Subject: New driving base for our school robot sets

Hello,

We rent robotics sets to schools by the term and need a new base: a bare mecanum-wheel robot chassis with four driven wheels that goes forwards, goes sideways and turns on the spot. Schools add the battery, drivers and controller. We would take 2,000 a year, and parts plus assembly should cost no more than €60 each.

It must carry 3 kg and reach at least 0.4 m/s straight ahead with that load. For robot football we want a full turn on the spot within 1.5 s. Wheel movement should be reported in steps of 2 mm or finer. Floors are hard, flat, dry and indoors, with cables lying about, so keep 10 mm clear under the body.

Our power board gives 9 V, with a 2 A slow fuse for each motor. Our leads end in six-way JST PH plugs at 2 mm pitch; from the outer ways inwards they carry two motor wires, 5 V and ground, and two signals. The controller sits on M3 spacers at 58 x 49 mm. Please leave a flat top of at least 150 x 80 mm for it and the battery; openings for leads are fine.

Each base travels in a tray 300 x 250 mm and 75 mm deep, and should weigh no more than 1.2 kg without our equipment.

Pupils are hard on these. They drive into walls and keep pushing, which must not blow a fuse. A teacher should be able to change a wheel with one screwdriver, and our workshop should be able to change one drive without disturbing the other three. We hope for 300 driving hours from a set.

Regards,
Rental fleet manager

# The design

**1. What the wheels have to carry**

The base may weigh about 1 kg, so with 3 kg on top it presses on the floor with 4 × 9.81 = 39 N, or 10 N a wheel. A stiff four-wheeled base can rock on to two diagonal wheels. I therefore size every part of a drive for 20 N. With a grip of 0.7, and rollers that pass force only along their axes, such a wheel also takes 0.7 × 20 / √2 = 10 N sideways at the floor.

**2. Wheel size: between the speed and the tray**

I choose 65 mm wheels on 150 rpm gearmotors: 0.51 m/s free. A 48 mm wheel would give 0.38 m/s at the same speed, which is too slow. An 80 mm wheel would not fit the 75 mm tray.

**3. Which way the rollers slant**

Both arrangements of left-hand and right-hand wheels travel sideways, but they turn differently. The wheel centres lie 112 mm out and 70 mm fore or aft.

- If the top rollers form an X from above, the turning lever is 112 + 70 = 182 mm. A full turn takes 2.2 s even at free speed, which misses the target.
- If they form a diamond, the lever is 112 − 70 = 42 mm, and a turn takes about half a second at free speed.

I take the diamond: right-hand wheels at front right and rear left, left-hand wheels at the other two corners. The price is weaker turning and coarser heading, since 1 mm at the rim turns the base 1.4°.

**4. A bought gearmotor carries the wheel**

A 25 mm spur gearmotor with encoder gives 0.29 N·m at 1.2 A and 0.93 N·m at stall. Against a wall, a wheel slips at 0.7 × 10 N / √2 × 0.0325 m = 0.16 N·m, or just under 1 A. On two wheels only, that rises to 0.32 N·m and at most 1.7 A, still below the fuse.

The encoder's eight-pole disc gives 4 pulses a motor turn. Through 46.85 to 1 that is 187 a wheel turn, or 1.1 mm each. Its socket takes the customer's plug.

A separate bearing for each wheel would spare the gearbox, but adds four bearings and housings. The cost aim decides against it. With 20 N up and 10 N sideways at the floor, the 4 mm shaft sees (20 × 16.7 + 10 × 32.5) N·mm / 5.2 mm³, or about 127 MPa, where its flat begins. Fatigue of the shaft and wear of the gearbox bushes are the open questions.

**5. A flat deck with four brackets**

A deck with folded-down sides would save screws, but one bent corner would scrap it. Separate brackets can be replaced singly, and one shape serves all four corners.

The deck is 1.9 mm aluminium 5052. The same deck in steel would add about 240 g and use up the mass allowance. Its highest stress is about 68 MPa, at the inner screws of a front arm. The convex nose stands 11.5 mm ahead of the front wheels and takes head-on knocks. The sides stay 3 mm inside the wheels.

The brackets are 1.9 mm steel. Under 20 N up and 10 N sideways an upright leans about 0.3°; in aluminium it would lean three times as far. The weakest section, through the row of holes at the axle, sees about 66 MPa. The round lower end has a radius of 19.5 mm and clears the floor by 13 mm.

**6. Getting stall torque into a plastic wheel**

A D-shaped hole moulded in the wheel would see a peak pressure of about 160 MPa at stall, more than ABS bears. A brass coupling sits on the shaft instead, with a set screw on the flat. Its 6.6 mm hexagon drives a socket in the wheel over about 9 mm, with a peak pressure near 14 MPa. One M3 screw from outside holds the wheel.

**7. Nine rollers that run round**

Each roller is a barrel, 12 mm thick in the middle and 9.2 mm at its ends, set at 45°. Its tread covers about 36° of its 40° share. Over the gap the axle sinks only 0.05 mm; with eight rollers it would be about 0.14 mm.

The roller has a PA6 core running dry on a 2 mm steel pin, and a TPU tyre moulded over it. The pin is hardened: 20 N on the roller's middle gives about 125 MPa in bending, and the margin is for loads at the roller's ends and for knocks.

The wheel is two ABS halves, because lobes on both faces could not leave one simple mould. Each pin ends in a blind hole in the outer lobe, so it cannot work out sideways into a wall. A knurl grips the inner lobe.

**8. Leads and boards**

The motor tails leave 60 mm between left and right, where the leads gather. They rise through holes of 14.5 and 12 mm or two cross slots of 86 x 4.4 mm. Four 3.2 mm holes match the controller; most others are spread over the waist.

**Making, at 2,000 bases a year**

- Deck: laser-cut and anodised. Its many openings need no tool.
- Brackets, 8,000: stamped and bent in a progressive die, then painted. One bend, 2 mm inside radius.
- Wheel halves, 4,000 of each of four kinds: injection moulded with drafted walls. The slanted pin holes are drilled in a jig, which avoids angled cores.
- Roller cores and tyres, 72,000 each: moulded, the tyre over the core.
- Pins, 72,000: cold headed from wire, knurled, hardened and plated.
- Couplings, 8,000: turned from bar, with milled hexagons.
- Bought: gearmotors, screws and lock nuts.

**Assembly and service**

1. Join the wheel halves with three tapping screws.
2. Drop in each roller and press its pin from the inner side. Back the outer lobe with a nest and the inner one with a forked shim.
3. Bolt the brackets under the deck and set the axles parallel within the screw clearance.
4. Fit each gearmotor from inside with two M3 x 5 screws. They enter 3.1 mm of a 5 mm thread; an M3 x 8 would run past its end.
5. Fit the coupling, then the wheel and its screw. The face, set and wheel screws have locking patches.

To change a drive, take off its wheel, coupling and two face screws. The other three stay untouched.

**Check against the brief**

- 3 kg load: met by calculation, with the load centred, for deck (68 MPa; yields from 130), brackets (66; from 140) and pins (125; above 600 when hardened). Not shown for the shaft: its 127 MPa reverses every turn at a notch, so its fatigue limit must come from the gearmotor's maker. Wheel lobes and gearbox bushes to be tested.
- 0.4 m/s: met. At 0.15 N·m a wheel, an 18 N push in all, it still runs at 0.43 m/s.
- Full turn in 1.5 s: about 0.6 s at that speed, leaving 0.9 s to start and stop; to be tested.
- 2 mm steps: met, 1.1 mm.
- 10 mm under the body: met, 13 mm.
- 9 V, 2 A fuse, pushing at a wall: to be tested; the 1.7 A at most holds for a grip of 0.7, and a better grip draws more. It also exceeds the rated 1.2 A, so the test must cover heat. A jammed wheel draws 4.5 A and will blow the fuse unless the drivers limit the current, which the customer must be asked for.
- Plug and controller holes: met, with the motor on ways 1 and 6, encoder supply on 2 and 5, signals on 3 and 4, and holes at 58 x 49 mm.
- Flat top: met, 184 x 90 mm, with openings.
- Tray: met, 255 x 216.5 x 65 mm.
- 1.2 kg: met, about 0.98 kg: gearmotors 375 g, wheels 240, brackets 180, deck 125, couplings 30, screws 30.
- Wheel change with one screwdriver: met. Drive change: met.
- 300 hours: to be tested. If the gearbox bushes wear out sooner, the wheels need their own bearings.
- €60: not costed; parts and assembly must be priced before release. The bought gearmotor, the missing wheel bearings and the single bracket shape serve it.

Weak spots still open:

- There is no suspension, so an uneven floor can lift a wheel and spoil sideways travel; a pivoting wheel pair would cure it.
- Gear backlash, estimated at 3°, is 1.7 mm at the rim. The encoder cannot see it, and it can turn the base about 2°. The controller must allow for it on reversing.
- The wheels are outermost at the sides and rear, so knocks there reach the gearbox shafts. Guards must stand out past them; the tray has room.
- A worn roller means a new wheel.
- A wheel of the wrong hand fits any corner. Wheels and deck need matching marks.
- The encoder boards are open to dust and fingers, and need covers.

design.py (build123d, millimetres) builds the pieces and their assembly, and ends with product, the parts list, where each made piece names the folder of its shop programs. Its other words: bodies: what moves as one, the first standing still; joins: how the copies of a body hold; joints: a tree, each at 0 in the pose drawn; couples: gears, screws, belts and cables; rolls: how it runs on the floor; cables: drawn only; order: each copy with the way it comes from, and how far; show: about six seconds of the product at work; along: threaded on before the wire is fixed; carries: the load of its use; yearly: how many are made in a year; spec: the ratings, loads, sizes and flows of such a product; drives: what moves each axis; tools: tool points with their payload.

FILE: design.py
"""Mecanum chassis: a flat deck on four encoder gearmotors with 65 mm mecanum wheels. The nose points to +x."""
import math
from functools import cache

from build123d import *


# ---- Chassis
WIDTH = 255  # over the wheels
WHEELBASE = 140
WHEEL_D = 65
WHEEL_W = 30.5
SHEET = 1.9  # deck and brackets, the stock gauge for 2 mm
PAYLOAD_KG = 3
DRIVES = (("front left", 1, 1, 0, 22), ("front right", 1, -1, 0, 327),  # end, side, and the angles at which gearmotor and wheel stand
          ("rear right", -1, -1, 180, 132), ("rear left", -1, 1, 180, 3))

# ---- Fasteners and edges
M3 = 3
M2_CLEAR, M3_CLEAR = 2.4, 3.4
M3_PAN = 5.6, 2.4, 2.3, 0.35  # ISO 7045: head across and high, tip across and long
TIE_SCREW = 2.2, 9.5, 4.2, 1.8, 0.4, 1.8  # thread, length, head and tip
NUT_AF, NUT_HEX_H, NUT_H, NUT_COLLAR = 5.5, 2.4, 4, (5.2, 4.4)  # ISO 10511, with a nylon ring
DECK_SCREW_L, FACE_SCREW_L, WHEEL_SCREW_L = 10, 5, 8
LEAD_IN, SMALL_CHAMFER = 0.3, 0.2
POINT = 31  # slope of a 118 degree drill's lips

# ---- Deck
DECK_LENGTH = 195  # on the centre line
NOSE_X = 114
DECK_HALF_W = 94
ARM_END_X = 93.5
ARM_CLIP = 9  # clipped outer corner of each arm
ARM_INNER_X = 47
ARM_SHOULDER_Y = 60  # where the arcs of nose and tail meet the arms
WAIST_HALF_W = 45
WAIST_FRONT_X, WAIST_REAR_X = 39.5, -32
DECK_CORNER_R = 4
CROSS_SLOT = 86, 4.4
CROSS_SLOT_X = 95.5, -70
CROSS_SLOT_R = 1.2
LEAD_HOLES = (0, 14.5), (-55, 12)  # x, diameter
SPACER_HOLE = 3.2
SPACER_PAIRS = (39.5, 41), (-39.5, 41), (27.5, 41), (-27.5, 41), (24.5, 29), (-24.5, 29), (58.5, 89)  # on both sides
SPACER_SINGLES = ((-11, 24), (-12, -24), (39.5, 8.5), (40, -19.5), (-31.5, 24), (-27.5, -11.5), (-10.5, -4),
                  (15, 0), (35, 0), (33, 9), (33, 24.5), (43, 23.5), (38.5, -11.5))
ARROW_TIP_X, ARROW_ROOT_X, ARROW_TAIL_X, ARROW_STEM = 77.5, 65, 50, 4
ARROW_BARB = 52.5, 15.5
ARROW_OUTER, ARROW_INNER = (66.5, 12), (60.5, 10.5)  # points on the barb's two arcs
ARROW_R = 0.5
BOLTS_Y = 70  # middle of each bracket's four screws
BOLTS_ALONG, BOLTS_ACROSS = 30, 24
ARM_SLOT_W = 3.4
ARM_SLOTS = (((-1, 11), (-2.2, 19)), ((8, -7), (10.5, -1)),  # front left arm, from its middle; each is repeated half a turn on
             ((BOLTS_ALONG / 2, -BOLTS_ACROSS / 2), (19, -3)), ((BOLTS_ALONG / 2, BOLTS_ACROSS / 2), (8, 7)))

# ---- Bracket
BRACKET_W = 39
BRACKET_FLANGE = 41
BRACKET_DROP = 26.5  # from the deck's underside to the axle
BRACKET_Y = 93  # outer face
BEND_R = 2
BRACKET_CORNER_R = 2
BOSS_HOLE = 7.3
SPARE_CIRCLE, SPARE_HOLES = 31, 6

# ---- Wheel: z is its axis and points outward, roller 0 lies on +x
ROLLERS = 9
ROLLER_ANGLE = 45
ROLLER_D, ROLLER_END_D, ROLLER_L = 12, 9.2, 25.5  # this arc keeps the tread on the 65 mm circle
CORE_D, CORE_WAIST_D, CORE_L = 6.4, 7.2, 26.4
CORE_BORE, CORE_LAND = 2.2, 15  # the bore runs parallel over this length, and has draft only beyond it
ROLLER_PLAY = 0.7  # along the pin, with the core dry; it swells in room air
PIN_D, PIN_L = 2, 36.7
KNURL_D, KNURL_L = 2.08, 4.5  # mean diameter and length, on the pin's inner end, which enters last
KNURL_PITCH = 0.3  # straight teeth, rolled full; their crests are half a pitch larger across than the mean, and bite into the lobe
PIN_HOLE, PIN_HOLE_DEPTH = 2.05, 4  # blind in the outer lobes; through the inner ones, where the pins' ends lie sunk
FUNNEL_SLOPE, FUNNEL_L = 48, 3  # leads the pin into the inner lobe, and is just open enough for the mould to leave it
LOBE_W, LOBE_L, LOBE_SWEEP = 8.8, 10, -14  # a rounded finger: its width, the length between its ends' centres, its lean from +x
LOBE_TIP_R, LOBE_ANGLE = 27.2, 24  # centre of its tip, from its roller
LOBE_UNDER_Z = 6.8
LOBE_FACE_ROUND, LOBE_UNDER_ROUND, LOBE_BLEND = 3.4, 2.2, 1.4
POCKET_W, POCKET_BACK = 3.4, 2.8  # cores the lobe out from behind, and its end's centre lies this far short of its tip's centre
SCOOP_R, SCOOP_FLARE, SCOOP_L = 5.1, 11, 12  # room for the roller, from its seat
RECESS_R, CROWN_R, CROWN_ROUND, RING_H = 18, 20, 2, 0.2  # the ring stands this much proud of the lobes
RIM_R, RIM_Z, RIM_ROUND = 23.5, 12.5, 2.5  # where the ring falls away between the lobes
HUB_FACE_Z = 12.5
BORE_R, BORE_MOUTH_R = 14.35, 14.65
DRUM_R = 16.8
FLANGE_UNDER_Z, RELIEF_R, RELIEF_MOUTH_R = 11.8, 21.5, 26.5
HUB_R, HUB_FACE_R = 14.25, 14
HUB_WEB = 2
SPOKES, WINDOW_ANGLE = 8, 28  # the spokes widen toward the rim
WINDOW_R, WINDOW_INNER_R, WINDOW_ROUND, WINDOW_INNER_ROUND = 12.7, 5.8, 0.5, 1.5
CENTRE_HOLE = 7.6
SOCKET_AF, SOCKET_LEAD_D, SOCKET_FLOOR_Z, SOCKET_MOUTH_Z = 6.7, 8.4, 2, -8  # hexagon for the coupling
TIES, TIE_R, TIE_ANGLE = 3, 17.3, 20  # screws that join the halves
TIE_BOSS, TIE_PILOT, TIE_PILOT_L, TIE_POCKET, TIE_WALL, TIE_KEY = 4.6, 1.7, 10, 4.8, 1.3, 0.6
DRAFT, BORE_DRAFT = 1, 0.6  # degrees
ROOT_ROUND = 1  # inside corners
SLIP = 0.1  # play of pieces that are pushed together by hand

# ---- Gearmotor, bought whole with its encoder: z is the output's axis, 0 at the mounting face
GEARBOX_D, GEARBOX_L = 25, 21
FRONT_T, REAR_T, SEAM = 2, 2.5, 0.3  # its end plates, and the seams between them and the sleeve
FACE_HOLES, FACE_THREAD_L = 17, 5  # the standard face of 25 mm gearmotors: two M3 at this distance round a 7 mm boss
BOSS_D, BOSS_H = 7, 2.5
CASE_SCREW_D, CASE_SCREW_SINK = 4, 0.2  # heads of the two screws that close the gearbox
SHAFT_D, SHAFT_FLAT, SHAFT_L, FLAT_L = 4, 3.5, 14.5, 10
GEAR_RATIO = 46.85  # five spur stages, which are left undrawn
INPUT_L = 4  # of the motor's shaft in the gearbox
RUN, END_PLAY = 0.03, 0.15  # play of the two shafts
MOTOR_D, MOTOR_L = 24.4, 30.8
MOTOR_BOSS_D, MOTOR_BOSS_H = 6.2, 1.8
MOTOR_SHAFT_D = 2
CAN_WALL, CAP_T, MAGNET_T, AIR_GAP, ROTOR_PLAY = 0.8, 2.5, 3, 0.4, 0.05
STACK_FROM, STACK_L, COMMUTATOR_D, POLE_GAP = 6, 15, 5, 2
CRIMPS, CRIMP_W, CRIMP_L, CRIMP_ANGLE = 4, 2.5, 1.5, 30  # notches where the can is staked over its end cap
TAB_SPAN, TAB_W, TAB_T, TAB_L = 18.3, 2, 0.4, 4.4
BOARD_D, BOARD_T, BOARD_HOLE = 25, 1.6, 3
TAB_HOLE = 2.3
BOARD_LEAN = 12  # of the socket, from the line of the face holes
WAYS, WAY_PITCH, WAY_X, WAY_HOLE, WAY_PIN = 6, 2, 7.3, 0.75, 0.5  # JST PH
PH_W, PH_DEPTH, PH_H, PH_EAR, PH_WALL, PH_SETBACK = 13.9, 6, 4.8, 1.6, 0.6, 0.25
TAIL_L = 0.6  # the socket's tails come cropped to this, 1.2 clear of the motor
DISC_D, DISC_T, DISC_GAP = 10.5, 2.5, 0.8
DISC_HUB_D, DISC_HUB_L, DISC_HUB_ROUND = 7.5, 2.5, 0.8
HALL_W, HALL_T, HALL_H, HALL_BEVEL = 4, 1.5, 3.2, 0.7  # flat TO-92 case, upright beside the disc
HALL_R, HALL_APART = 6.6, 67.5  # three quarters of a period of the 8-pole disc

# ---- Coupling
COUPLING_D, COUPLING_L, HEX_L = 10, 20, 10.5
HEX_AF = SOCKET_AF - SLIP
SET_SCREW_Z, SET_SCREW_L = 5, 4
REAM_ROOM = 0.8  # beyond the shaft's end

# ---- What follows from these
AXLE_Z = WHEEL_D / 2
DECK_Z = AXLE_Z + BRACKET_DROP
FACE_Y = BRACKET_Y - SHEET
WHEEL_Z = (WIDTH - WHEEL_W) / 2 - FACE_Y  # middle of the wheel, from the gearbox's face
COUPLING_Z = WHEEL_Z + SOCKET_FLOOR_Z - COUPLING_L
ROLLER_R = (WHEEL_D - ROLLER_D) / 2
SEAT = (CORE_L + ROLLER_PLAY) / 2
PIN_HOLE_END = SEAT + PIN_HOLE_DEPTH
LOBE_FACE_Z = WHEEL_W / 2 - RING_H
BOARD_Z = -GEARBOX_L - MOTOR_L - MOTOR_BOSS_H
DISC_Z = BOARD_Z - BOARD_T - DISC_GAP - DISC_T
DISC_HUB_Z = DISC_Z - DISC_HUB_L
LOW = Align.CENTER, Align.CENTER, Align.MIN
HIGH = Align.CENTER, Align.CENTER, Align.MAX


def polar(radius, degrees):
    return radius * math.cos(math.radians(degrees)), radius * math.sin(math.radians(degrees))


def lean(height, degrees=DRAFT):
    """How far a drafted wall moves over its height."""
    return height * math.tan(math.radians(degrees))


PIN_Z = PIN_HOLE_END + lean((PIN_HOLE - PIN_D) / 2 + LEAD_IN, POINT) - PIN_L  # the pin stops on the drill's cone
FACE_HOLES_AT = (FACE_HOLES / 2, 0), (-FACE_HOLES / 2, 0)
TABS_AT = (0, TAB_SPAN / 2), (0, -TAB_SPAN / 2)
WAYS_AT = [(WAY_X, (k - (WAYS - 1) / 2) * WAY_PITCH) for k in range(WAYS)]
TIES_AT = [polar(TIE_R, TIE_ANGLE + k * 360 / TIES) for k in range(TIES)]


def roller_place(k, hand=1):
    """Roller k in its wheel: z runs along the pin, towards the outer face. hand: 1 right, -1 left."""
    return Rot(Z=hand * k * 360 / ROLLERS) * Pos(X=ROLLER_R) * Rot(X=-hand * ROLLER_ANGLE)


# ---------------------------------------------------------------- Deck and bracket
def make_deck():
    tail_x = NOSE_X - DECK_LENGTH
    with BuildPart() as deck:
        with BuildSketch() as plan:
            with BuildLine():
                side = Polyline((ARM_END_X, ARM_SHOULDER_Y), (ARM_END_X, DECK_HALF_W - ARM_CLIP), (ARM_END_X - ARM_CLIP, DECK_HALF_W),
                                (ARM_INNER_X, DECK_HALF_W), (WAIST_FRONT_X, WAIST_HALF_W), (WAIST_REAR_X, WAIST_HALF_W),
                                (-ARM_INNER_X, DECK_HALF_W), (ARM_CLIP - ARM_END_X, DECK_HALF_W),
                                (-ARM_END_X, DECK_HALF_W - ARM_CLIP), (-ARM_END_X, ARM_SHOULDER_Y))
                mirror(side, Plane.XZ)
                ThreePointArc((ARM_END_X, ARM_SHOULDER_Y), (NOSE_X, 0), (ARM_END_X, -ARM_SHOULDER_Y))
                ThreePointArc((-ARM_END_X, ARM_SHOULDER_Y), (tail_x, 0), (-ARM_END_X, -ARM_SHOULDER_Y))
            make_face()
            fillet(plan.vertices(), DECK_CORNER_R)
        extrude(amount=SHEET)

        with BuildSketch():  # ways for the leads
            with Locations(*[(x, 0) for x in CROSS_SLOT_X]):
                RectangleRounded(*CROSS_SLOT, CROSS_SLOT_R, rotation=90)
            for x, d in LEAD_HOLES:
                with Locations((x, 0)):
                    Circle(d / 2)
        extrude(amount=SHEET, mode=Mode.SUBTRACT)

        with BuildSketch() as arrow:  # points forward
            with BuildLine() as half:
                ThreePointArc((ARROW_TIP_X, 0), ARROW_OUTER, ARROW_BARB)
                ThreePointArc(ARROW_BARB, ARROW_INNER, (ARROW_ROOT_X, ARROW_STEM / 2))
                Polyline((ARROW_ROOT_X, ARROW_STEM / 2), (ARROW_TAIL_X, ARROW_STEM / 2), (ARROW_TAIL_X, 0))
                mirror(half.line, Plane.XZ)
            make_face()
            fillet([v for v in arrow.vertices() if abs(v.Y) > ARROW_STEM], ARROW_R)
        extrude(amount=SHEET, mode=Mode.SUBTRACT)

        with BuildSketch():  # slots that take several kinds of bracket
            with Locations((WHEELBASE / 2, BOLTS_Y)):
                Circle(SPACER_HOLE / 2)
                with PolarLocations(0, 2):
                    for start, end in ARM_SLOTS:
                        SlotCenterPoint((Vector(start) + Vector(end)) / 2, end, ARM_SLOT_W)
            mirror(about=Plane.XZ)
            mirror(about=Plane.YZ)
        extrude(amount=SHEET, mode=Mode.SUBTRACT)

        with Locations(*SPACER_SINGLES, *[(x, side * y) for x, y in SPACER_PAIRS for side in (1, -1)]):
            Hole(SPACER_HOLE / 2)  # for the M3 spacers of the user's boards
    return deck.part


def make_bracket():
    """The gearbox's face lies on z = 0, and y points up to the deck."""
    flange_end = SHEET - BRACKET_FLANGE
    with BuildPart() as bracket:
        with BuildSketch(Plane.YZ) as angle:
            Polygon((0, 0), (BRACKET_DROP - SHEET, 0), (BRACKET_DROP - SHEET, flange_end), (BRACKET_DROP, flange_end),
                    (BRACKET_DROP, SHEET), (0, SHEET), align=None)
            fillet(angle.vertices().sort_by_distance((BRACKET_DROP - SHEET, 0, 0))[0], BEND_R)
            fillet(angle.vertices().sort_by_distance((BRACKET_DROP, SHEET, 0))[0], BEND_R + SHEET)
        extrude(amount=BRACKET_W / 2, both=True)
        fillet(bracket.edges().filter_by(Axis.Y).group_by(Axis.Z)[0], BRACKET_CORNER_R)
        Cylinder(BRACKET_W / 2, SHEET, align=LOW)
        Hole(BOSS_HOLE / 2)
        with Locations(*FACE_HOLES_AT):
            Hole(M3_CLEAR / 2)
        with PolarLocations(SPARE_CIRCLE / 2, SPARE_HOLES):
            Hole(SPACER_HOLE / 2)
        with Locations(Pos(0, BRACKET_DROP, BOLTS_Y - FACE_Y) * Rot(X=-90)):
            with GridLocations(BOLTS_ALONG, BOLTS_ACROSS, 2, 2):
                Hole(M3_CLEAR / 2, SHEET)
    return bracket.part


# ---------------------------------------------------------------- Wheel
def along_lobe(back):
    """A point on the first lobe's centre line, this far behind its tip's centre."""
    return Vector(polar(LOBE_TIP_R, LOBE_ANGLE)) - Vector(polar(back, LOBE_SWEEP))


@cache
def lobe_star():
    """The ring of a right-hand wheel with its recess, and the nine swept lobes that are blended into it."""
    with BuildPart() as lobe:
        with BuildSketch(Plane.XY.offset(LOBE_UNDER_Z)):
            SlotCenterPoint(along_lobe(LOBE_L / 2), along_lobe(0), LOBE_W)
        extrude(amount=LOBE_FACE_Z - LOBE_UNDER_Z)
        fillet(lobe.faces().sort_by(Axis.Z)[-1].edges(), LOBE_FACE_ROUND)
    with BuildPart() as star:
        with BuildSketch(Plane.YZ) as ring:
            Polygon((0, LOBE_UNDER_Z), (RIM_R, LOBE_UNDER_Z), (RIM_R, RIM_Z), (CROWN_R, WHEEL_W / 2), (RECESS_R, WHEEL_W / 2),
                    (BORE_MOUTH_R, HUB_FACE_Z), (0, HUB_FACE_Z), align=None)
            fillet(ring.vertices().group_by(Axis.Y)[-1], CROWN_ROUND)
            fillet(ring.vertices().sort_by_distance((RIM_R, RIM_Z, 0))[0], RIM_ROUND)
        revolve(axis=Axis.Z)
        with PolarLocations(0, ROLLERS):
            add(lobe.part)
        fillet([edge for edge in star.edges(Select.NEW) if edge.center().Z > LOBE_UNDER_Z + 1], LOBE_BLEND)
        fillet(star.faces().sort_by(Axis.Z)[0].edges(), LOBE_UNDER_ROUND)
    return star.part


@cache
def roller_scoops():
    """Room round each roller's end, flat at its seat, and open on the side of the wheel's middle so that the mould can leave it."""
    with BuildPart() as scoop:
        with BuildSketch(Plane.XZ):
            Polygon((0, SEAT - SCOOP_L), (SCOOP_R + lean(SCOOP_L, SCOOP_FLARE), SEAT - SCOOP_L), (SCOOP_R, SEAT), (0, SEAT), align=None)
        revolve(axis=-Axis.Z, revolution_arc=180)
        extrude(scoop.faces().filter_by(Plane.XZ), amount=ROLLER_D, dir=(0, 1, 0))
    return [roller_place(k) * scoop.part for k in range(ROLLERS)]


@cache
def pin_funnels():
    """A hollow cone in the back of each inner lobe, where its pin goes in."""
    apex = PIN_Z + PIN_HOLE / 2 / lean(1, FUNNEL_SLOPE)
    with BuildPart() as funnel:
        with Locations((0, 0, apex)):
            Cone(lean(FUNNEL_L, FUNNEL_SLOPE), 0, FUNNEL_L, align=HIGH)
    return [roller_place(k) * funnel.part for k in range(ROLLERS)]


@cache
def wheel_flange():
    """What both halves share: lobes with their seats and pockets, the ring, its recess and half the drum."""
    with BuildPart() as flange:
        add(lobe_star())
        add(roller_scoops(), mode=Mode.SUBTRACT)
        with BuildSketch(Plane.XY.offset(FLANGE_UNDER_Z)):
            with PolarLocations(0, ROLLERS):
                SlotCenterPoint(along_lobe((LOBE_L + POCKET_BACK) / 2), along_lobe(POCKET_BACK), POCKET_W)
        extrude(amount=-FLANGE_UNDER_Z, taper=-DRAFT, mode=Mode.SUBTRACT)
        Cylinder(CROWN_R, FLANGE_UNDER_Z, align=LOW)
        with BuildSketch(Plane.XZ) as relief:  # leaves the drum, and an even wall under the face
            Polygon((DRUM_R, 0), (RELIEF_MOUTH_R, 0), (RELIEF_MOUTH_R, LOBE_UNDER_Z), (RELIEF_R, FLANGE_UNDER_Z),
                    (DRUM_R + lean(FLANGE_UNDER_Z), FLANGE_UNDER_Z), align=None)
            fillet(relief.vertices().group_by(Axis.Y)[-1], ROOT_ROUND)
        revolve(axis=Axis.Z, mode=Mode.SUBTRACT)
    return flange.part


def wheel_bore(start=0):
    """The bore of a half, up to its recess."""
    with BuildPart() as bore:
        with Locations((0, 0, start)):
            Cone(BORE_R, BORE_MOUTH_R, HUB_FACE_Z - start, align=LOW)
    return bore.part


@cache
def outer_moulding():
    with BuildPart() as half:
        add(wheel_flange())
        with Locations(*[(x, y, -TIE_KEY) for x, y in TIES_AT]):  # screw bosses; their ends key into the inner half
            Cone(TIE_BOSS / 2, TIE_BOSS / 2 + lean(FLANGE_UNDER_Z, BORE_DRAFT), FLANGE_UNDER_Z + TIE_KEY, align=LOW)
            Cone(TIE_PILOT / 2 + lean(TIE_PILOT_L / 2, BORE_DRAFT), TIE_PILOT / 2 - lean(TIE_PILOT_L / 2, BORE_DRAFT), TIE_PILOT_L, align=LOW, mode=Mode.SUBTRACT)
        add(wheel_bore(), mode=Mode.SUBTRACT)
        Cone(BORE_R + LEAD_IN, BORE_R - LEAD_IN, 2 * LEAD_IN, align=LOW, mode=Mode.SUBTRACT)
    return half.part


@cache
def hub_windows():
    with BuildPart() as windows:
        with BuildSketch(Plane.XY.offset(HUB_FACE_Z)) as face:
            Circle(WINDOW_R)
            Circle(WINDOW_INNER_R, mode=Mode.SUBTRACT)
            half_spoke = (360 / SPOKES - WINDOW_ANGLE) / 2
            with PolarLocations(0, SPOKES):
                Polygon((0, 0), polar(HUB_R, -half_spoke), polar(HUB_R, half_spoke), align=None, mode=Mode.SUBTRACT)
            fillet(face.vertices().sort_by_distance((0, 0, 0))[:2 * SPOKES], WINDOW_INNER_ROUND)
            fillet(face.vertices().sort_by_distance((0, 0, 0))[-2 * SPOKES:], WINDOW_ROUND)
        extrude(amount=-HUB_FACE_Z - HUB_WEB, taper=BORE_DRAFT)
    return windows.part


@cache
def inner_hollow():
    """The open side of the inner half: its bore round the socket's boss, the screw pockets and the hexagon."""
    depth = WHEEL_W / 2 - HUB_WEB
    with BuildPart() as hollow:
        add(wheel_bore(HUB_WEB), rotation=(180, 0, 0))
        with BuildSketch(Plane.XY.offset(-HUB_WEB)):
            with PolarLocations(TIE_R - TIE_POCKET / 2, TIES, TIE_ANGLE):
                SlotCenterToCenter(TIE_POCKET, TIE_POCKET)
        extrude(amount=-depth, taper=-BORE_DRAFT)
        with Locations((0, 0, SOCKET_MOUTH_Z)):
            Cone(WINDOW_INNER_R - lean(HUB_WEB - SOCKET_MOUTH_Z), WINDOW_INNER_R, -HUB_WEB - SOCKET_MOUTH_Z, align=LOW, mode=Mode.SUBTRACT)
        with BuildSketch(Plane.XY.offset(SOCKET_FLOOR_Z)):
            RegularPolygon(SOCKET_AF / 2, 6, major_radius=False)
        extrude(amount=SOCKET_MOUTH_Z - SOCKET_FLOOR_Z, taper=-BORE_DRAFT)
        with Locations((0, 0, SOCKET_MOUTH_Z)):
            Cone(SOCKET_LEAD_D / 2, 0, SOCKET_LEAD_D / 2, align=LOW)
    return hollow.part


@cache
def inner_moulding():
    seat_z = SOCKET_FLOOR_Z + HUB_WEB
    with BuildPart() as half:
        add(wheel_flange(), rotation=(180, 0, 0))
        with Locations(*TIES_AT):  # walls round the screw pockets
            Cone(TIE_POCKET / 2 + TIE_WALL + lean(FLANGE_UNDER_Z), TIE_POCKET / 2 + TIE_WALL, FLANGE_UNDER_Z, align=HIGH)
        Cone(HUB_R, HUB_FACE_R, HUB_FACE_Z, align=LOW)  # the spoked hub, which centres the outer half
        fillet(half.faces().sort_by(Axis.Z)[-1].edges(), LEAD_IN)
        add(inner_hollow(), mode=Mode.SUBTRACT)
        add(hub_windows(), mode=Mode.SUBTRACT)
        add(pin_funnels(), mode=Mode.SUBTRACT)
        with Locations((0, 0, seat_z)):
            Cone(CENTRE_HOLE / 2 - lean(HUB_FACE_Z - seat_z), CENTRE_HOLE / 2, HUB_FACE_Z - seat_z, align=LOW, mode=Mode.SUBTRACT)
            Hole(M3_CLEAR / 2, HUB_WEB)
        with Locations(*TIES_AT):
            CounterBoreHole(M2_CLEAR / 2, TIE_BOSS / 2 + SLIP, TIE_KEY, HUB_WEB)
    return half.part


@cache
def make_inner_half_right():
    with BuildPart() as half:
        add(inner_moulding())
        with Locations(*[roller_place(k) * Pos(Z=-SEAT) for k in range(ROLLERS)]):  # the pins pass here, and their knurls grip
            Hole(PIN_HOLE / 2, 2 * PIN_HOLE_DEPTH)
    return half.part


@cache
def make_outer_half_right():
    with BuildPart() as half:
        add(outer_moulding())
        with Locations(*[roller_place(k) * Pos(Z=SEAT) for k in range(ROLLERS)]):  # blind holes for the pins, with their lead-ins
            Cylinder(PIN_HOLE / 2, PIN_HOLE_DEPTH, align=LOW, mode=Mode.SUBTRACT)
            Cone(PIN_HOLE / 2 + LEAD_IN, 0, PIN_HOLE / 2 + LEAD_IN, align=LOW, mode=Mode.SUBTRACT)
            with Locations((0, 0, PIN_HOLE_DEPTH)):
                Cone(PIN_HOLE / 2, 0, lean(PIN_HOLE / 2, POINT), align=LOW, mode=Mode.SUBTRACT)
    return half.part


def make_outer_half_left():
    with BuildPart() as half:
        add(make_outer_half_right())
        mirror(about=Plane.XZ, mode=Mode.REPLACE)
    return half.part


def make_inner_half_left():
    with BuildPart() as half:
        add(make_inner_half_right())
        mirror(about=Plane.XZ, mode=Mode.REPLACE)
    return half.part


def make_roller_core():
    with BuildPart() as core:
        with BuildSketch(Plane.XZ) as wall:
            Polygon((CORE_BORE / 2, 0), (CORE_WAIST_D / 2, 0), (CORE_D / 2, ROLLER_L / 2),
                    (CORE_D / 2 - lean((CORE_L - ROLLER_L) / 2), CORE_L / 2),
                    (CORE_BORE / 2 + lean((CORE_L - CORE_LAND) / 2, BORE_DRAFT), CORE_L / 2), (CORE_BORE / 2, CORE_LAND / 2), align=None)
            mouth, collar = wall.vertices().group_by(Axis.Y)[-1].sort_by(Axis.X)
            chamfer(collar, SMALL_CHAMFER)
            chamfer(wall.vertices().sort_by_distance(mouth)[0], LEAD_IN)
        revolve(axis=Axis.Z)
        mirror(about=Plane.XY)
    return core.part


def make_roller_tyre():
    end = ROLLER_L / 2
    with BuildPart() as tyre:
        with BuildSketch(Plane.XZ):
            with BuildLine():
                ThreePointArc((ROLLER_END_D / 2, -end), (ROLLER_D / 2, 0), (ROLLER_END_D / 2, end))
                Polyline((ROLLER_END_D / 2, end), (CORE_D / 2, end), (CORE_WAIST_D / 2, 0), (CORE_D / 2, -end), (ROLLER_END_D / 2, -end))
            make_face()
        revolve(axis=Axis.Z)
    return tyre.part


def make_roller_pin():
    """Its knurled end stands on z = 0, and is drawn at the knurl's mean diameter."""
    with BuildPart() as pin:
        with BuildSketch(Plane.XZ):
            Polygon((0, 0), (KNURL_D / 2, 0), (KNURL_D / 2, KNURL_L), (PIN_D / 2, KNURL_L + LEAD_IN), (PIN_D / 2, PIN_L), (0, PIN_L), align=None)
        revolve(axis=Axis.Z)
        ends = pin.edges().filter_by(GeomType.CIRCLE).sort_by(Axis.Z)
        chamfer([ends[0], ends[-1]], LEAD_IN)
    return pin.part


def make_coupling():
    """Its bore opens at z = 0; the set screw stands on +y."""
    bore_l = SHAFT_L - COUPLING_Z
    with BuildPart() as coupling:
        Cylinder(COUPLING_D / 2, COUPLING_L - HEX_L, align=LOW)
        chamfer(coupling.edges().filter_by(GeomType.CIRCLE), LEAD_IN)
        with BuildSketch(Plane.XY.offset(COUPLING_L - HEX_L)):
            RegularPolygon(HEX_AF / 2, 6, major_radius=False)
        extrude(amount=HEX_L)
        with BuildSketch(Plane.XZ):  # bore with its lead-in and drill point, thread for the wheel screw, lead-in of the hexagon
            Polygon((0, 0), (SHAFT_D / 2 + LEAD_IN, 0), (SHAFT_D / 2, LEAD_IN), (SHAFT_D / 2, bore_l + REAM_ROOM),
                    (M3 / 2, bore_l + REAM_ROOM + lean((SHAFT_D - M3) / 2, POINT)), (M3 / 2, COUPLING_L), (0, COUPLING_L), align=None)
            Polygon((HEX_AF / 2 - LEAD_IN, COUPLING_L), (HEX_AF / 2 + 1, COUPLING_L - 1 - LEAD_IN), (HEX_AF / 2 + 1, COUPLING_L), align=None)
        revolve(axis=Axis.Z, mode=Mode.SUBTRACT)
        with Locations(Pos(Z=SET_SCREW_Z) * Rot(X=-90)):
            Cylinder(M3 / 2, COUPLING_D, align=LOW, mode=Mode.SUBTRACT)
    return coupling.part


# ---------------------------------------------------------------- Gearmotor, as it is sold
def make_gearbox():
    """Front plate with its boss, sleeve and rear plate; the mounting face lies on z = 0."""
    with BuildPart() as box:
        Cylinder(GEARBOX_D / 2, GEARBOX_L, align=HIGH)
        Cylinder(BOSS_D / 2, BOSS_H, align=LOW)
        rims = box.edges().filter_by(GeomType.CIRCLE).sort_by(SortBy.RADIUS)
        chamfer([*rims[-2:], rims.sort_by(Axis.Z)[-1]], LEAD_IN)
        with BuildSketch(Plane.XZ):
            with Locations((GEARBOX_D / 2, -FRONT_T), (GEARBOX_D / 2, REAR_T - GEARBOX_L)):
                Rectangle(SEAM, SEAM, rotation=45)
        revolve(axis=Axis.Z, mode=Mode.SUBTRACT)
        Hole((SHAFT_D + RUN) / 2)
        with Locations((0, 0, -GEARBOX_L)):
            Cylinder(MOTOR_BOSS_D / 2, MOTOR_BOSS_H + END_PLAY, align=LOW, mode=Mode.SUBTRACT)
        with Locations(*FACE_HOLES_AT):
            Hole(M3 / 2, FACE_THREAD_L)
        with PolarLocations(FACE_HOLES / 2, 2, 90):  # sunk heads with a cross recess
            Hole(CASE_SCREW_D / 2, CASE_SCREW_SINK)
            with PolarLocations(0, 2, angular_range=180):
                Box(CASE_SCREW_D / 2, CASE_SCREW_D / 8, FRONT_T / 2, align=HIGH, mode=Mode.SUBTRACT)
    return box.part


def make_output_shaft():
    """In the gearbox's coordinates; the flat faces +y."""
    tail = INPUT_L + END_PLAY - GEARBOX_L
    with BuildPart() as shaft:
        with Locations((0, 0, tail)):
            Cylinder((SHAFT_D - RUN) / 2, SHAFT_L - tail, align=LOW)
        chamfer(shaft.edges().filter_by(GeomType.CIRCLE), LEAD_IN)
        with BuildSketch(Plane.XZ.offset(SHAFT_D / 2 - SHAFT_FLAT)):
            with Locations((0, SHAFT_L - FLAT_L / 2)):
                Rectangle(SHAFT_D, FLAT_L)
        extrude(amount=-SHAFT_D, mode=Mode.SUBTRACT)
    return shaft.part


def make_motor():
    """Can, magnets, end cap and tabs of a size 370 motor; its face lies on z = 0."""
    inside = MOTOR_D / 2 - CAN_WALL
    with BuildPart() as motor:
        Cylinder(MOTOR_D / 2, MOTOR_L, align=HIGH)
        fillet(motor.edges().filter_by(GeomType.CIRCLE), CAN_WALL)
        Cylinder(MOTOR_BOSS_D / 2, MOTOR_BOSS_H, align=LOW)
        Cylinder(MOTOR_BOSS_D / 2, MOTOR_L + MOTOR_BOSS_H, align=HIGH)
        with Locations((0, 0, -CAP_T)):
            Cylinder(inside, MOTOR_L - 2 * CAP_T, align=HIGH, mode=Mode.SUBTRACT)
        with BuildSketch(Plane.XY.offset(-STACK_FROM)):  # two ferrite magnets
            Circle(inside)
            Circle(inside - MAGNET_T, mode=Mode.SUBTRACT)
            Rectangle(MOTOR_D, 2 * MAGNET_T, mode=Mode.SUBTRACT)
        extrude(amount=-STACK_L)
        Hole((MOTOR_SHAFT_D + RUN) / 2)
        with Locations((0, 0, -MOTOR_L)):
            with PolarLocations(MOTOR_D / 2, CRIMPS, CRIMP_ANGLE):
                Box(2 * CAN_WALL, CRIMP_W, CRIMP_L, align=LOW, mode=Mode.SUBTRACT)
        with Locations(Pos(Z=-MOTOR_L) * Rot(Z=BOARD_LEAN)):
            with Locations(*TABS_AT):
                Box(TAB_W, TAB_T, TAB_L, align=HIGH)
    return motor.part


def make_rotor():
    """Shaft, three wound poles and commutator."""
    pole_r = MOTOR_D / 2 - CAN_WALL - MAGNET_T - AIR_GAP
    back = DISC_HUB_Z + GEARBOX_L - LEAD_IN
    with BuildPart() as rotor:
        with Locations((0, 0, back)):
            Cylinder(MOTOR_SHAFT_D / 2, INPUT_L - back, align=LOW)
        chamfer(rotor.edges().filter_by(GeomType.CIRCLE), SMALL_CHAMFER)
        with BuildSketch(Plane.XY.offset(-STACK_FROM)):
            Circle(pole_r)
            with PolarLocations(pole_r, 3):
                Rectangle(pole_r, POLE_GAP, mode=Mode.SUBTRACT)
        extrude(amount=-STACK_L)
        with Locations((0, 0, CAP_T - MOTOR_L + ROTOR_PLAY)):
            Cylinder(COMMUTATOR_D / 2, MOTOR_L - 2 * (CAP_T + ROTOR_PLAY), align=LOW)
    return rotor.part


def make_encoder_board():
    """Its underside rests on the motor's rear boss; the socket stands on +x."""
    with BuildPart() as board:
        Cylinder(BOARD_D / 2, BOARD_T, align=LOW)
        Hole(BOARD_HOLE / 2)
        with Locations(*TABS_AT):
            Hole(TAB_HOLE / 2)
        with Locations(*WAYS_AT):
            Hole(WAY_HOLE / 2)
    return board.part


def make_socket():
    """JST S6B-PH-K, side entry, in the board's coordinates."""
    back = WAY_X + PH_SETBACK
    start = Align.MIN, Align.CENTER, Align.MIN
    with BuildPart() as socket:
        with Locations((back, 0, BOARD_T)):
            Box(PH_DEPTH, PH_W, PH_H, align=start)
        with Locations(*[(back - PH_EAR, side * (PH_W - PH_WALL) / 2, BOARD_T) for side in (1, -1)]):
            Box(PH_EAR, PH_WALL, PH_H, align=start)
        with Locations((back + 2 * PH_WALL, 0, BOARD_T + PH_WALL)):  # mouth, and the notch that keys the plug
            Box(PH_DEPTH, PH_W - 2 * PH_WALL, PH_H - 2 * PH_WALL, align=start, mode=Mode.SUBTRACT)
            Box(PH_DEPTH, (WAYS - 1) * WAY_PITCH - 2 * PH_WALL, PH_H, align=start, mode=Mode.SUBTRACT)
        with Locations(*[(x - WAY_PIN / 2, y, BOARD_T + PH_H / 2) for x, y in WAYS_AT]):
            Box(PH_DEPTH - PH_WALL, WAY_PIN, WAY_PIN, align=start)
            Box(WAY_PIN, WAY_PIN, PH_H / 2 + BOARD_T + TAIL_L, align=(Align.MIN, Align.CENTER, Align.MAX))
    return socket.part


def make_magnet_disc():
    with BuildPart() as disc:
        Cylinder(DISC_D / 2, DISC_T, align=LOW)
        chamfer(disc.edges().filter_by(GeomType.CIRCLE), LEAD_IN)
        Hole(MOTOR_SHAFT_D / 2)
    return disc.part


def make_disc_hub():
    with BuildPart() as hub:
        Cylinder(DISC_HUB_D / 2, DISC_HUB_L, align=LOW)
        fillet(hub.edges().sort_by(Axis.Z)[0], DISC_HUB_ROUND)
        Hole(MOTOR_SHAFT_D / 2)
    return hub.part


def make_hall_sensor():
    """Its bevelled face looks along -x, at the disc."""
    with BuildPart() as sensor:
        Box(HALL_T, HALL_W, HALL_H, align=LOW)
        chamfer(sensor.edges().filter_by(Axis.Z).group_by(Axis.X)[0], HALL_BEVEL)
    return sensor.part


# ---------------------------------------------------------------- Screws and nuts, to their standards
def pan_screw(d, length, head_d, head_h, tip_d, tip_l):
    with BuildPart() as screw:
        with BuildSketch(Plane.XZ):
            with BuildLine():
                Polyline((0.2 * head_d, head_h), (0, head_h), (0, -length), (tip_d / 2, -length), (d / 2, tip_l - length), (d / 2, 0),
                         (head_d / 2, 0), (head_d / 2, 0.4 * head_h))
                RadiusArc((head_d / 2, 0.4 * head_h), (0.2 * head_d, head_h), -0.4 * head_d)
            make_face()
        revolve(axis=Axis.Z)
        with BuildSketch(Plane.XY.offset(head_h)):  # cross recess
            with PolarLocations(0, 2, angular_range=180):
                Rectangle(d, d / 4)
        extrude(amount=-0.6 * head_h, mode=Mode.SUBTRACT)
    return screw.part


def make_deck_screw():
    return pan_screw(M3, DECK_SCREW_L, *M3_PAN)


def make_face_screw():
    return pan_screw(M3, FACE_SCREW_L, *M3_PAN)


def make_wheel_screw():
    return pan_screw(M3, WHEEL_SCREW_L, *M3_PAN)


def make_tie_screw():
    return pan_screw(*TIE_SCREW)


def make_set_screw():
    with BuildPart() as screw:
        Cylinder(M3 / 2, SET_SCREW_L, align=HIGH)
        chamfer(screw.edges().sort_by(Axis.Z)[0], LEAD_IN)
        with BuildSketch():
            RegularPolygon(M3 / 4, 6, major_radius=False)
        extrude(amount=-M3 / 2, mode=Mode.SUBTRACT)
    return screw.part


def make_nut():
    with BuildPart() as nut:
        with BuildSketch():
            RegularPolygon(NUT_AF / 2, 6, major_radius=False)
        extrude(amount=NUT_HEX_H)
        with Locations((0, 0, NUT_HEX_H)):
            Cone(NUT_COLLAR[0] / 2, NUT_COLLAR[1] / 2, NUT_H - NUT_HEX_H, align=LOW)
        Hole(M3 / 2)
    return nut.part


# ---------------------------------------------------------------- Places
class Corner:
    """One of the four drives: where its pieces lie, and what its copies are called."""

    def __init__(self, index, name, end, side, motor_turn, wheel_turn):
        self.index, self.name, self.end, self.side = index, name, end, side
        self.hand = -end * side  # like hands lie on a diagonal, top rollers in a diamond; swapping left and right wheels gives the X that spins harder
        self.bracket = Location(Plane((end * WHEELBASE / 2, side * FACE_Y, AXLE_Z), x_dir=(-side, 0, 0), z_dir=(0, side, 0)))
        self.box = self.bracket * Rot(Z=motor_turn)
        self.motor = self.box * Pos(Z=-GEARBOX_L)
        self.board = self.box * Pos(Z=BOARD_Z) * Rot(Z=BOARD_LEAN) * Rot(X=180)
        self.shaft = self.bracket * Rot(Z=wheel_turn)
        self.wheel = self.shaft * Pos(Z=WHEEL_Z)
        self.rollers = [self.wheel * roller_place(k, self.hand) for k in range(ROLLERS)]
        self.bolts = [Pos(end * WHEELBASE / 2, side * BOLTS_Y, DECK_Z) * at for at in GridLocations(BOLTS_ALONG, BOLTS_ACROSS, 2, 2)]
        self.sensors = [self.board * Pos(Z=BOARD_T) * at for at in PolarLocations(HALL_R, 2, 180 - HALL_APART / 2, HALL_APART, endpoint=True)]

    def one(self, piece):
        return f"{piece}-{self.index + 1}"

    def all(self, piece, count):
        return [f"{piece}-{self.index * count + k + 1}" for k in range(count)]

    def half(self, which):
        return f"{which} half {'right' if self.hand > 0 else 'left'}-{self.index // 2 + 1}"


CORNERS = [Corner(k, *row) for k, row in enumerate(DRIVES)]

if __name__ == "__main__":
    bracket, deck_screw, nut, face_screw = make_bracket(), make_deck_screw(), make_nut(), make_face_screw()
    gearbox, shaft, motor, rotor = make_gearbox(), make_output_shaft(), make_motor(), make_rotor()
    board, socket, sensor, disc, disc_hub = make_encoder_board(), make_socket(), make_hall_sensor(), make_magnet_disc(), make_disc_hub()
    coupling, set_screw, wheel_screw = make_coupling(), make_set_screw(), make_wheel_screw()
    outer_right, inner_right, outer_left, inner_left = make_outer_half_right(), make_inner_half_right(), make_outer_half_left(), make_inner_half_left()
    tie_screw, pin, core, tyre = make_tie_screw(), make_roller_pin(), make_roller_core(), make_roller_tyre()
    assembly = Compound(children=[
        Pos(Z=DECK_Z) * make_deck(),  # Deck-1
        *[c.bracket * bracket for c in CORNERS],  # Bracket
        *[at * Pos(Z=SHEET) * deck_screw for c in CORNERS for at in c.bolts],  # Deck screw
        *[at * Pos(Z=-SHEET) * Rot(X=180) * nut for c in CORNERS for at in c.bolts],  # Nut
        *[c.box * Pos(*at, SHEET) * face_screw for c in CORNERS for at in FACE_HOLES_AT],  # Face screw
        *[c.box * gearbox for c in CORNERS],  # Gearbox
        *[c.shaft * shaft for c in CORNERS],  # Output shaft
        *[c.motor * motor for c in CORNERS],  # Motor
        *[c.motor * rotor for c in CORNERS],  # Rotor
        *[c.box * Pos(Z=DISC_Z) * disc for c in CORNERS],  # Magnet disc
        *[c.box * Pos(Z=DISC_HUB_Z) * disc_hub for c in CORNERS],  # Disc hub
        *[c.board * board for c in CORNERS],  # Encoder board
        *[c.board * socket for c in CORNERS],  # Socket
        *[at * sensor for c in CORNERS for at in c.sensors],  # Hall sensor
        *[c.shaft * Pos(Z=COUPLING_Z) * coupling for c in CORNERS],  # Coupling
        *[c.shaft * Pos(0, SHAFT_FLAT - SHAFT_D / 2 + SET_SCREW_L, COUPLING_Z + SET_SCREW_Z) * Rot(X=-90) * set_screw for c in CORNERS],  # Set screw
        *[c.wheel * outer_right for c in CORNERS if c.hand > 0],  # Outer half right
        *[c.wheel * inner_right for c in CORNERS if c.hand > 0],  # Inner half right
        *[c.wheel * outer_left for c in CORNERS if c.hand < 0],  # Outer half left
        *[c.wheel * inner_left for c in CORNERS if c.hand < 0],  # Inner half left
        *[c.wheel * Pos(x, c.hand * y, -HUB_WEB) * Rot(X=180) * tie_screw for c in CORNERS for x, y in TIES_AT],  # Tie screw
        *[c.wheel * Pos(Z=SOCKET_FLOOR_Z + HUB_WEB) * wheel_screw for c in CORNERS],  # Wheel screw
        *[at * Pos(Z=PIN_Z) * pin for c in CORNERS for at in c.rollers],  # Roller pin
        *[at * core for c in CORNERS for at in c.rollers],  # Roller core
        *[at * tyre for c in CORNERS for at in c.rollers],  # Roller tyre
    ])


# ---------------------------------------------------------------- How it moves and goes together
def point(place):
    return [round(v, 4) for v in place.position]


def way(place, direction=(0, 0, 1)):
    return [round(v, 6) for v in (place * Pos(direction)).position - place.position]


def put(copies, direction=None, travel=0):
    step = {"put": [copies] if isinstance(copies, str) else copies}
    return step | {"from": direction, "travel": travel} if direction else step


def rollers(c):
    """Each roller: body, place, pin, core and tyre."""
    names = [f"{c.name} roller {k + 1}" for k in range(ROLLERS)]
    return list(zip(names, c.rollers, *(c.all(piece, ROLLERS) for piece in ("Roller pin", "Roller core", "Roller tyre"))))


def gearmotor(c):
    """The copies of one bought unit."""
    pieces = "Gearbox", "Output shaft", "Motor", "Rotor", "Magnet disc", "Disc hub", "Encoder board", "Socket"
    return [*map(c.one, pieces), *c.all("Hall sensor", 2)]


def bodies(c):
    return {f"{c.name} rotor": [*map(c.one, ("Rotor", "Magnet disc", "Disc hub"))],
            f"{c.name} wheel": [*map(c.one, ("Output shaft", "Coupling", "Set screw", "Wheel screw")), c.half("Outer"), c.half("Inner"),
                                *c.all("Tie screw", TIES), *c.all("Roller pin", ROLLERS)],
            **{body: [core, tyre] for body, _, _, core, tyre in rollers(c)}}


def joints(c):
    shafts = (f"{c.name} wheel", c.wheel), (f"{c.name} rotor", c.motor)
    return [*[{"name": body, "type": "hinge", "on": "chassis", "moves": body, "at": point(at), "axis": [0, 1, 0]} for body, at in shafts],
            *[{"name": body, "type": "hinge", "on": f"{c.name} wheel", "moves": body, "at": point(at), "axis": way(at)} for body, at, *_ in rollers(c)]]


def couple(c):
    return {"follows": f"{c.name} rotor", "drive": f"{c.name} wheel", "ratio": -GEAR_RATIO, "between": [c.one("Rotor"), c.one("Output shaft")], "unit": True}


def joins(c):
    return [*[[pin, c.half("Inner"), "press"] for _, _, pin, _, _ in rollers(c)],
            *[[tyre, core, "overmould"] for *_, core, tyre in rollers(c)]]


def order(c):
    out, back, up, down = [0, c.side, 0], [0, -c.side, 0], [0, 0, 1], [0, 0, -1]
    # The halves are screwed together first. Each roller then drops in between its two lobes, and its pin is pressed home through the inner one.
    # Meanwhile the nest backs the outer lobe, and a forked shim in the roller's play backs the inner one.
    pinning = [step for body, at, pin, _, _ in rollers(c)
               for step in (put(f"@{body}", way(at, (1, 0, 0)), 20), put(pin, way(at, (0, 0, -1)), 40))]
    return [
        *[{"group": body, "steps": [put(core), put(tyre, way(at), ROLLER_L + 2)]} for body, at, _, core, tyre in rollers(c)],
        {"group": f"{c.name} mecanum", "steps": [put(c.half("Outer")), put(c.half("Inner"), back, 35), put(c.all("Tie screw", TIES), back, 25), *pinning]},
        put(c.one("Bracket"), down, 10), put(c.all("Deck screw", 4), up, 12), put(c.all("Nut", 4), down, 8),
        put(gearmotor(c), back, 18), put(c.all("Face screw", 2), out, 20),
        put(c.one("Coupling"), out, 15), put(c.one("Set screw"), way(c.shaft, (0, 1, 0)), 6),
        put(f"@{c.name} mecanum", out, 25), put(c.one("Wheel screw"), out, 25),
    ]


GEARMOTOR = {"bought": f"gear motor 25GA-370, 9 V, 150 rpm, spur gearbox {GEAR_RATIO} to 1, 0.29 N m at 1.2 A rated, 0.93 N m at 4.5 A stall, "
                       "with Hall encoder and 6-way JST PH socket"}
FACE_THREADS = [{"male": False, "d": M3, "pitch": 0.5, "from": [*at, 0], "to": [*at, -FACE_THREAD_L]} for at in FACE_HOLES_AT]
WHEEL_HALF = {"material": "ABS", "finish": "#b9bbbb plastic"}

product = {
    "name": "Four-wheel mecanum robot chassis",
    "yearly": 2000,
    "pieces": {
        "Deck": {"folder": "deck", "material": "aluminium 5052-H32", "finish": "black anodised"},
        "Bracket": {"folder": "bracket", "material": "steel DC01", "finish": "black paint"},
        "Outer half right": {"folder": "outer_half_right", **WHEEL_HALF},
        "Inner half right": {"folder": "inner_half_right", **WHEEL_HALF},
        "Outer half left": {"folder": "outer_half_left", **WHEEL_HALF},
        "Inner half left": {"folder": "inner_half_left", **WHEEL_HALF},
        "Roller core": {"folder": "roller_core", "material": "PA6", "finish": "#d8d8d2 plastic"},
        "Roller tyre": {"folder": "roller_tyre", "material": "TPU", "finish": "black rubber"},
        "Roller pin": {"folder": "roller_pin", "material": "bolt steel 23MnB4", "finish": "zinc steel"},
        "Coupling": {"folder": "coupling", "material": "brass C360", "finish": "brass"},
        "Gearbox": {**GEARMOTOR, "material": "steel", "finish": "steel", "grams": 33, "threads": FACE_THREADS},
        "Output shaft": {**GEARMOTOR, "material": "steel", "finish": "steel", "grams": 3},
        "Motor": {**GEARMOTOR, "material": "steel", "finish": "zinc steel", "grams": 36},
        "Rotor": {**GEARMOTOR, "material": "steel", "finish": "steel", "grams": 18},
        "Magnet disc": {**GEARMOTOR, "material": "ferrite", "finish": "#2a2422 plastic", "grams": 0.8},
        "Disc hub": {**GEARMOTOR, "material": "brass", "finish": "brass", "grams": 0.8},
        "Encoder board": {**GEARMOTOR, "material": "FR4", "finish": "#2f7a4c paint", "grams": 1.5},
        "Socket": {**GEARMOTOR, "material": "PA6", "finish": "white plastic", "grams": 0.4},
        "Hall sensor": {**GEARMOTOR, "material": "epoxy", "finish": "black plastic", "grams": 0.1},
        "Deck screw": {"bought": f"ISO7045 M3x{DECK_SCREW_L}", "finish": "blackened steel"},
        "Nut": {"bought": "ISO10511 M3"},
        # Face, wheel and set screws have a nylon locking patch, which their names leave out
        "Face screw": {"bought": f"ISO7045 M3x{FACE_SCREW_L}"},
        "Wheel screw": {"bought": f"ISO7045 M3x{WHEEL_SCREW_L}", "finish": "brass"},
        "Set screw": {"bought": f"ISO4026 M3x{SET_SCREW_L}"},
        "Tie screw": {"bought": f"TAPPING {TIE_SCREW[0]}x{TIE_SCREW[1]}"},
    },
    "bodies": {"chassis": ["Deck-1"], **{name: copies for c in CORNERS for name, copies in bodies(c).items()}},
    "joins": [join for c in CORNERS for join in joins(c)],
    "joints": [joint for c in CORNERS for joint in joints(c)],
    "couples": [couple(c) for c in CORNERS],
    "drives": [{"joint": f"{c.name} wheel", "by": [c.one("Motor"), c.one("Rotor")], "rated": 0.29, "peak": 0.93, "speed": 900} for c in CORNERS],
    "rolls": {"along": [1, 0, 0], "wheels": [[f"{c.name} wheel", *c.all("Roller tyre", ROLLERS)] for c in CORNERS]},
    "tools": [{"on": "Deck-1", "at": [0, 0, DECK_Z + SHEET], "payload_kg": PAYLOAD_KG}],
    "carries": [{"on": ["Deck-1"], "newtons": 10 * PAYLOAD_KG}],
    # The chassis is sold bare: supply, stop switch, drivers and leads are the user's, and plug into the four sockets.
    # Motor rail: 9 V from one H-bridge for each wheel; 0.2 A free, 1.2 A rated, 4.5 A for a moment at stall (4.8 and 18 A for all four).
    #   Ways 6 and 1 of the gearmotor's own socket. Its contacts bear 2 A for good, and the surge of a start, which lasts some 20 ms.
    #   A 2 A slow fuse at each bridge passes that surge and opens on a jammed wheel; on the floor, the loaded wheels slip at about 1 A.
    # Encoder rail: 3 to 5 V from the controller, 10 mA for each wheel. Ways 5 and 2 to the two Hall latches; channels A and B on ways 4 and 3.
    # The two round holes and the cross slots of the deck let the leads up.
    "cables": [],
    "order": [put("Deck-1"), *[step for c in CORNERS for step in order(c)]],
    "show": [
        {"move": {"roll": 300}, "seconds": 1.8},
        {"move": {"roll": -150}, "seconds": 2.7},
        {"move": {"roll": 0}, "seconds": 1.5},
    ],
    "spec": {"grams": 1000, "volts": 9, "size": [None, WIDTH, WHEEL_D]},
}
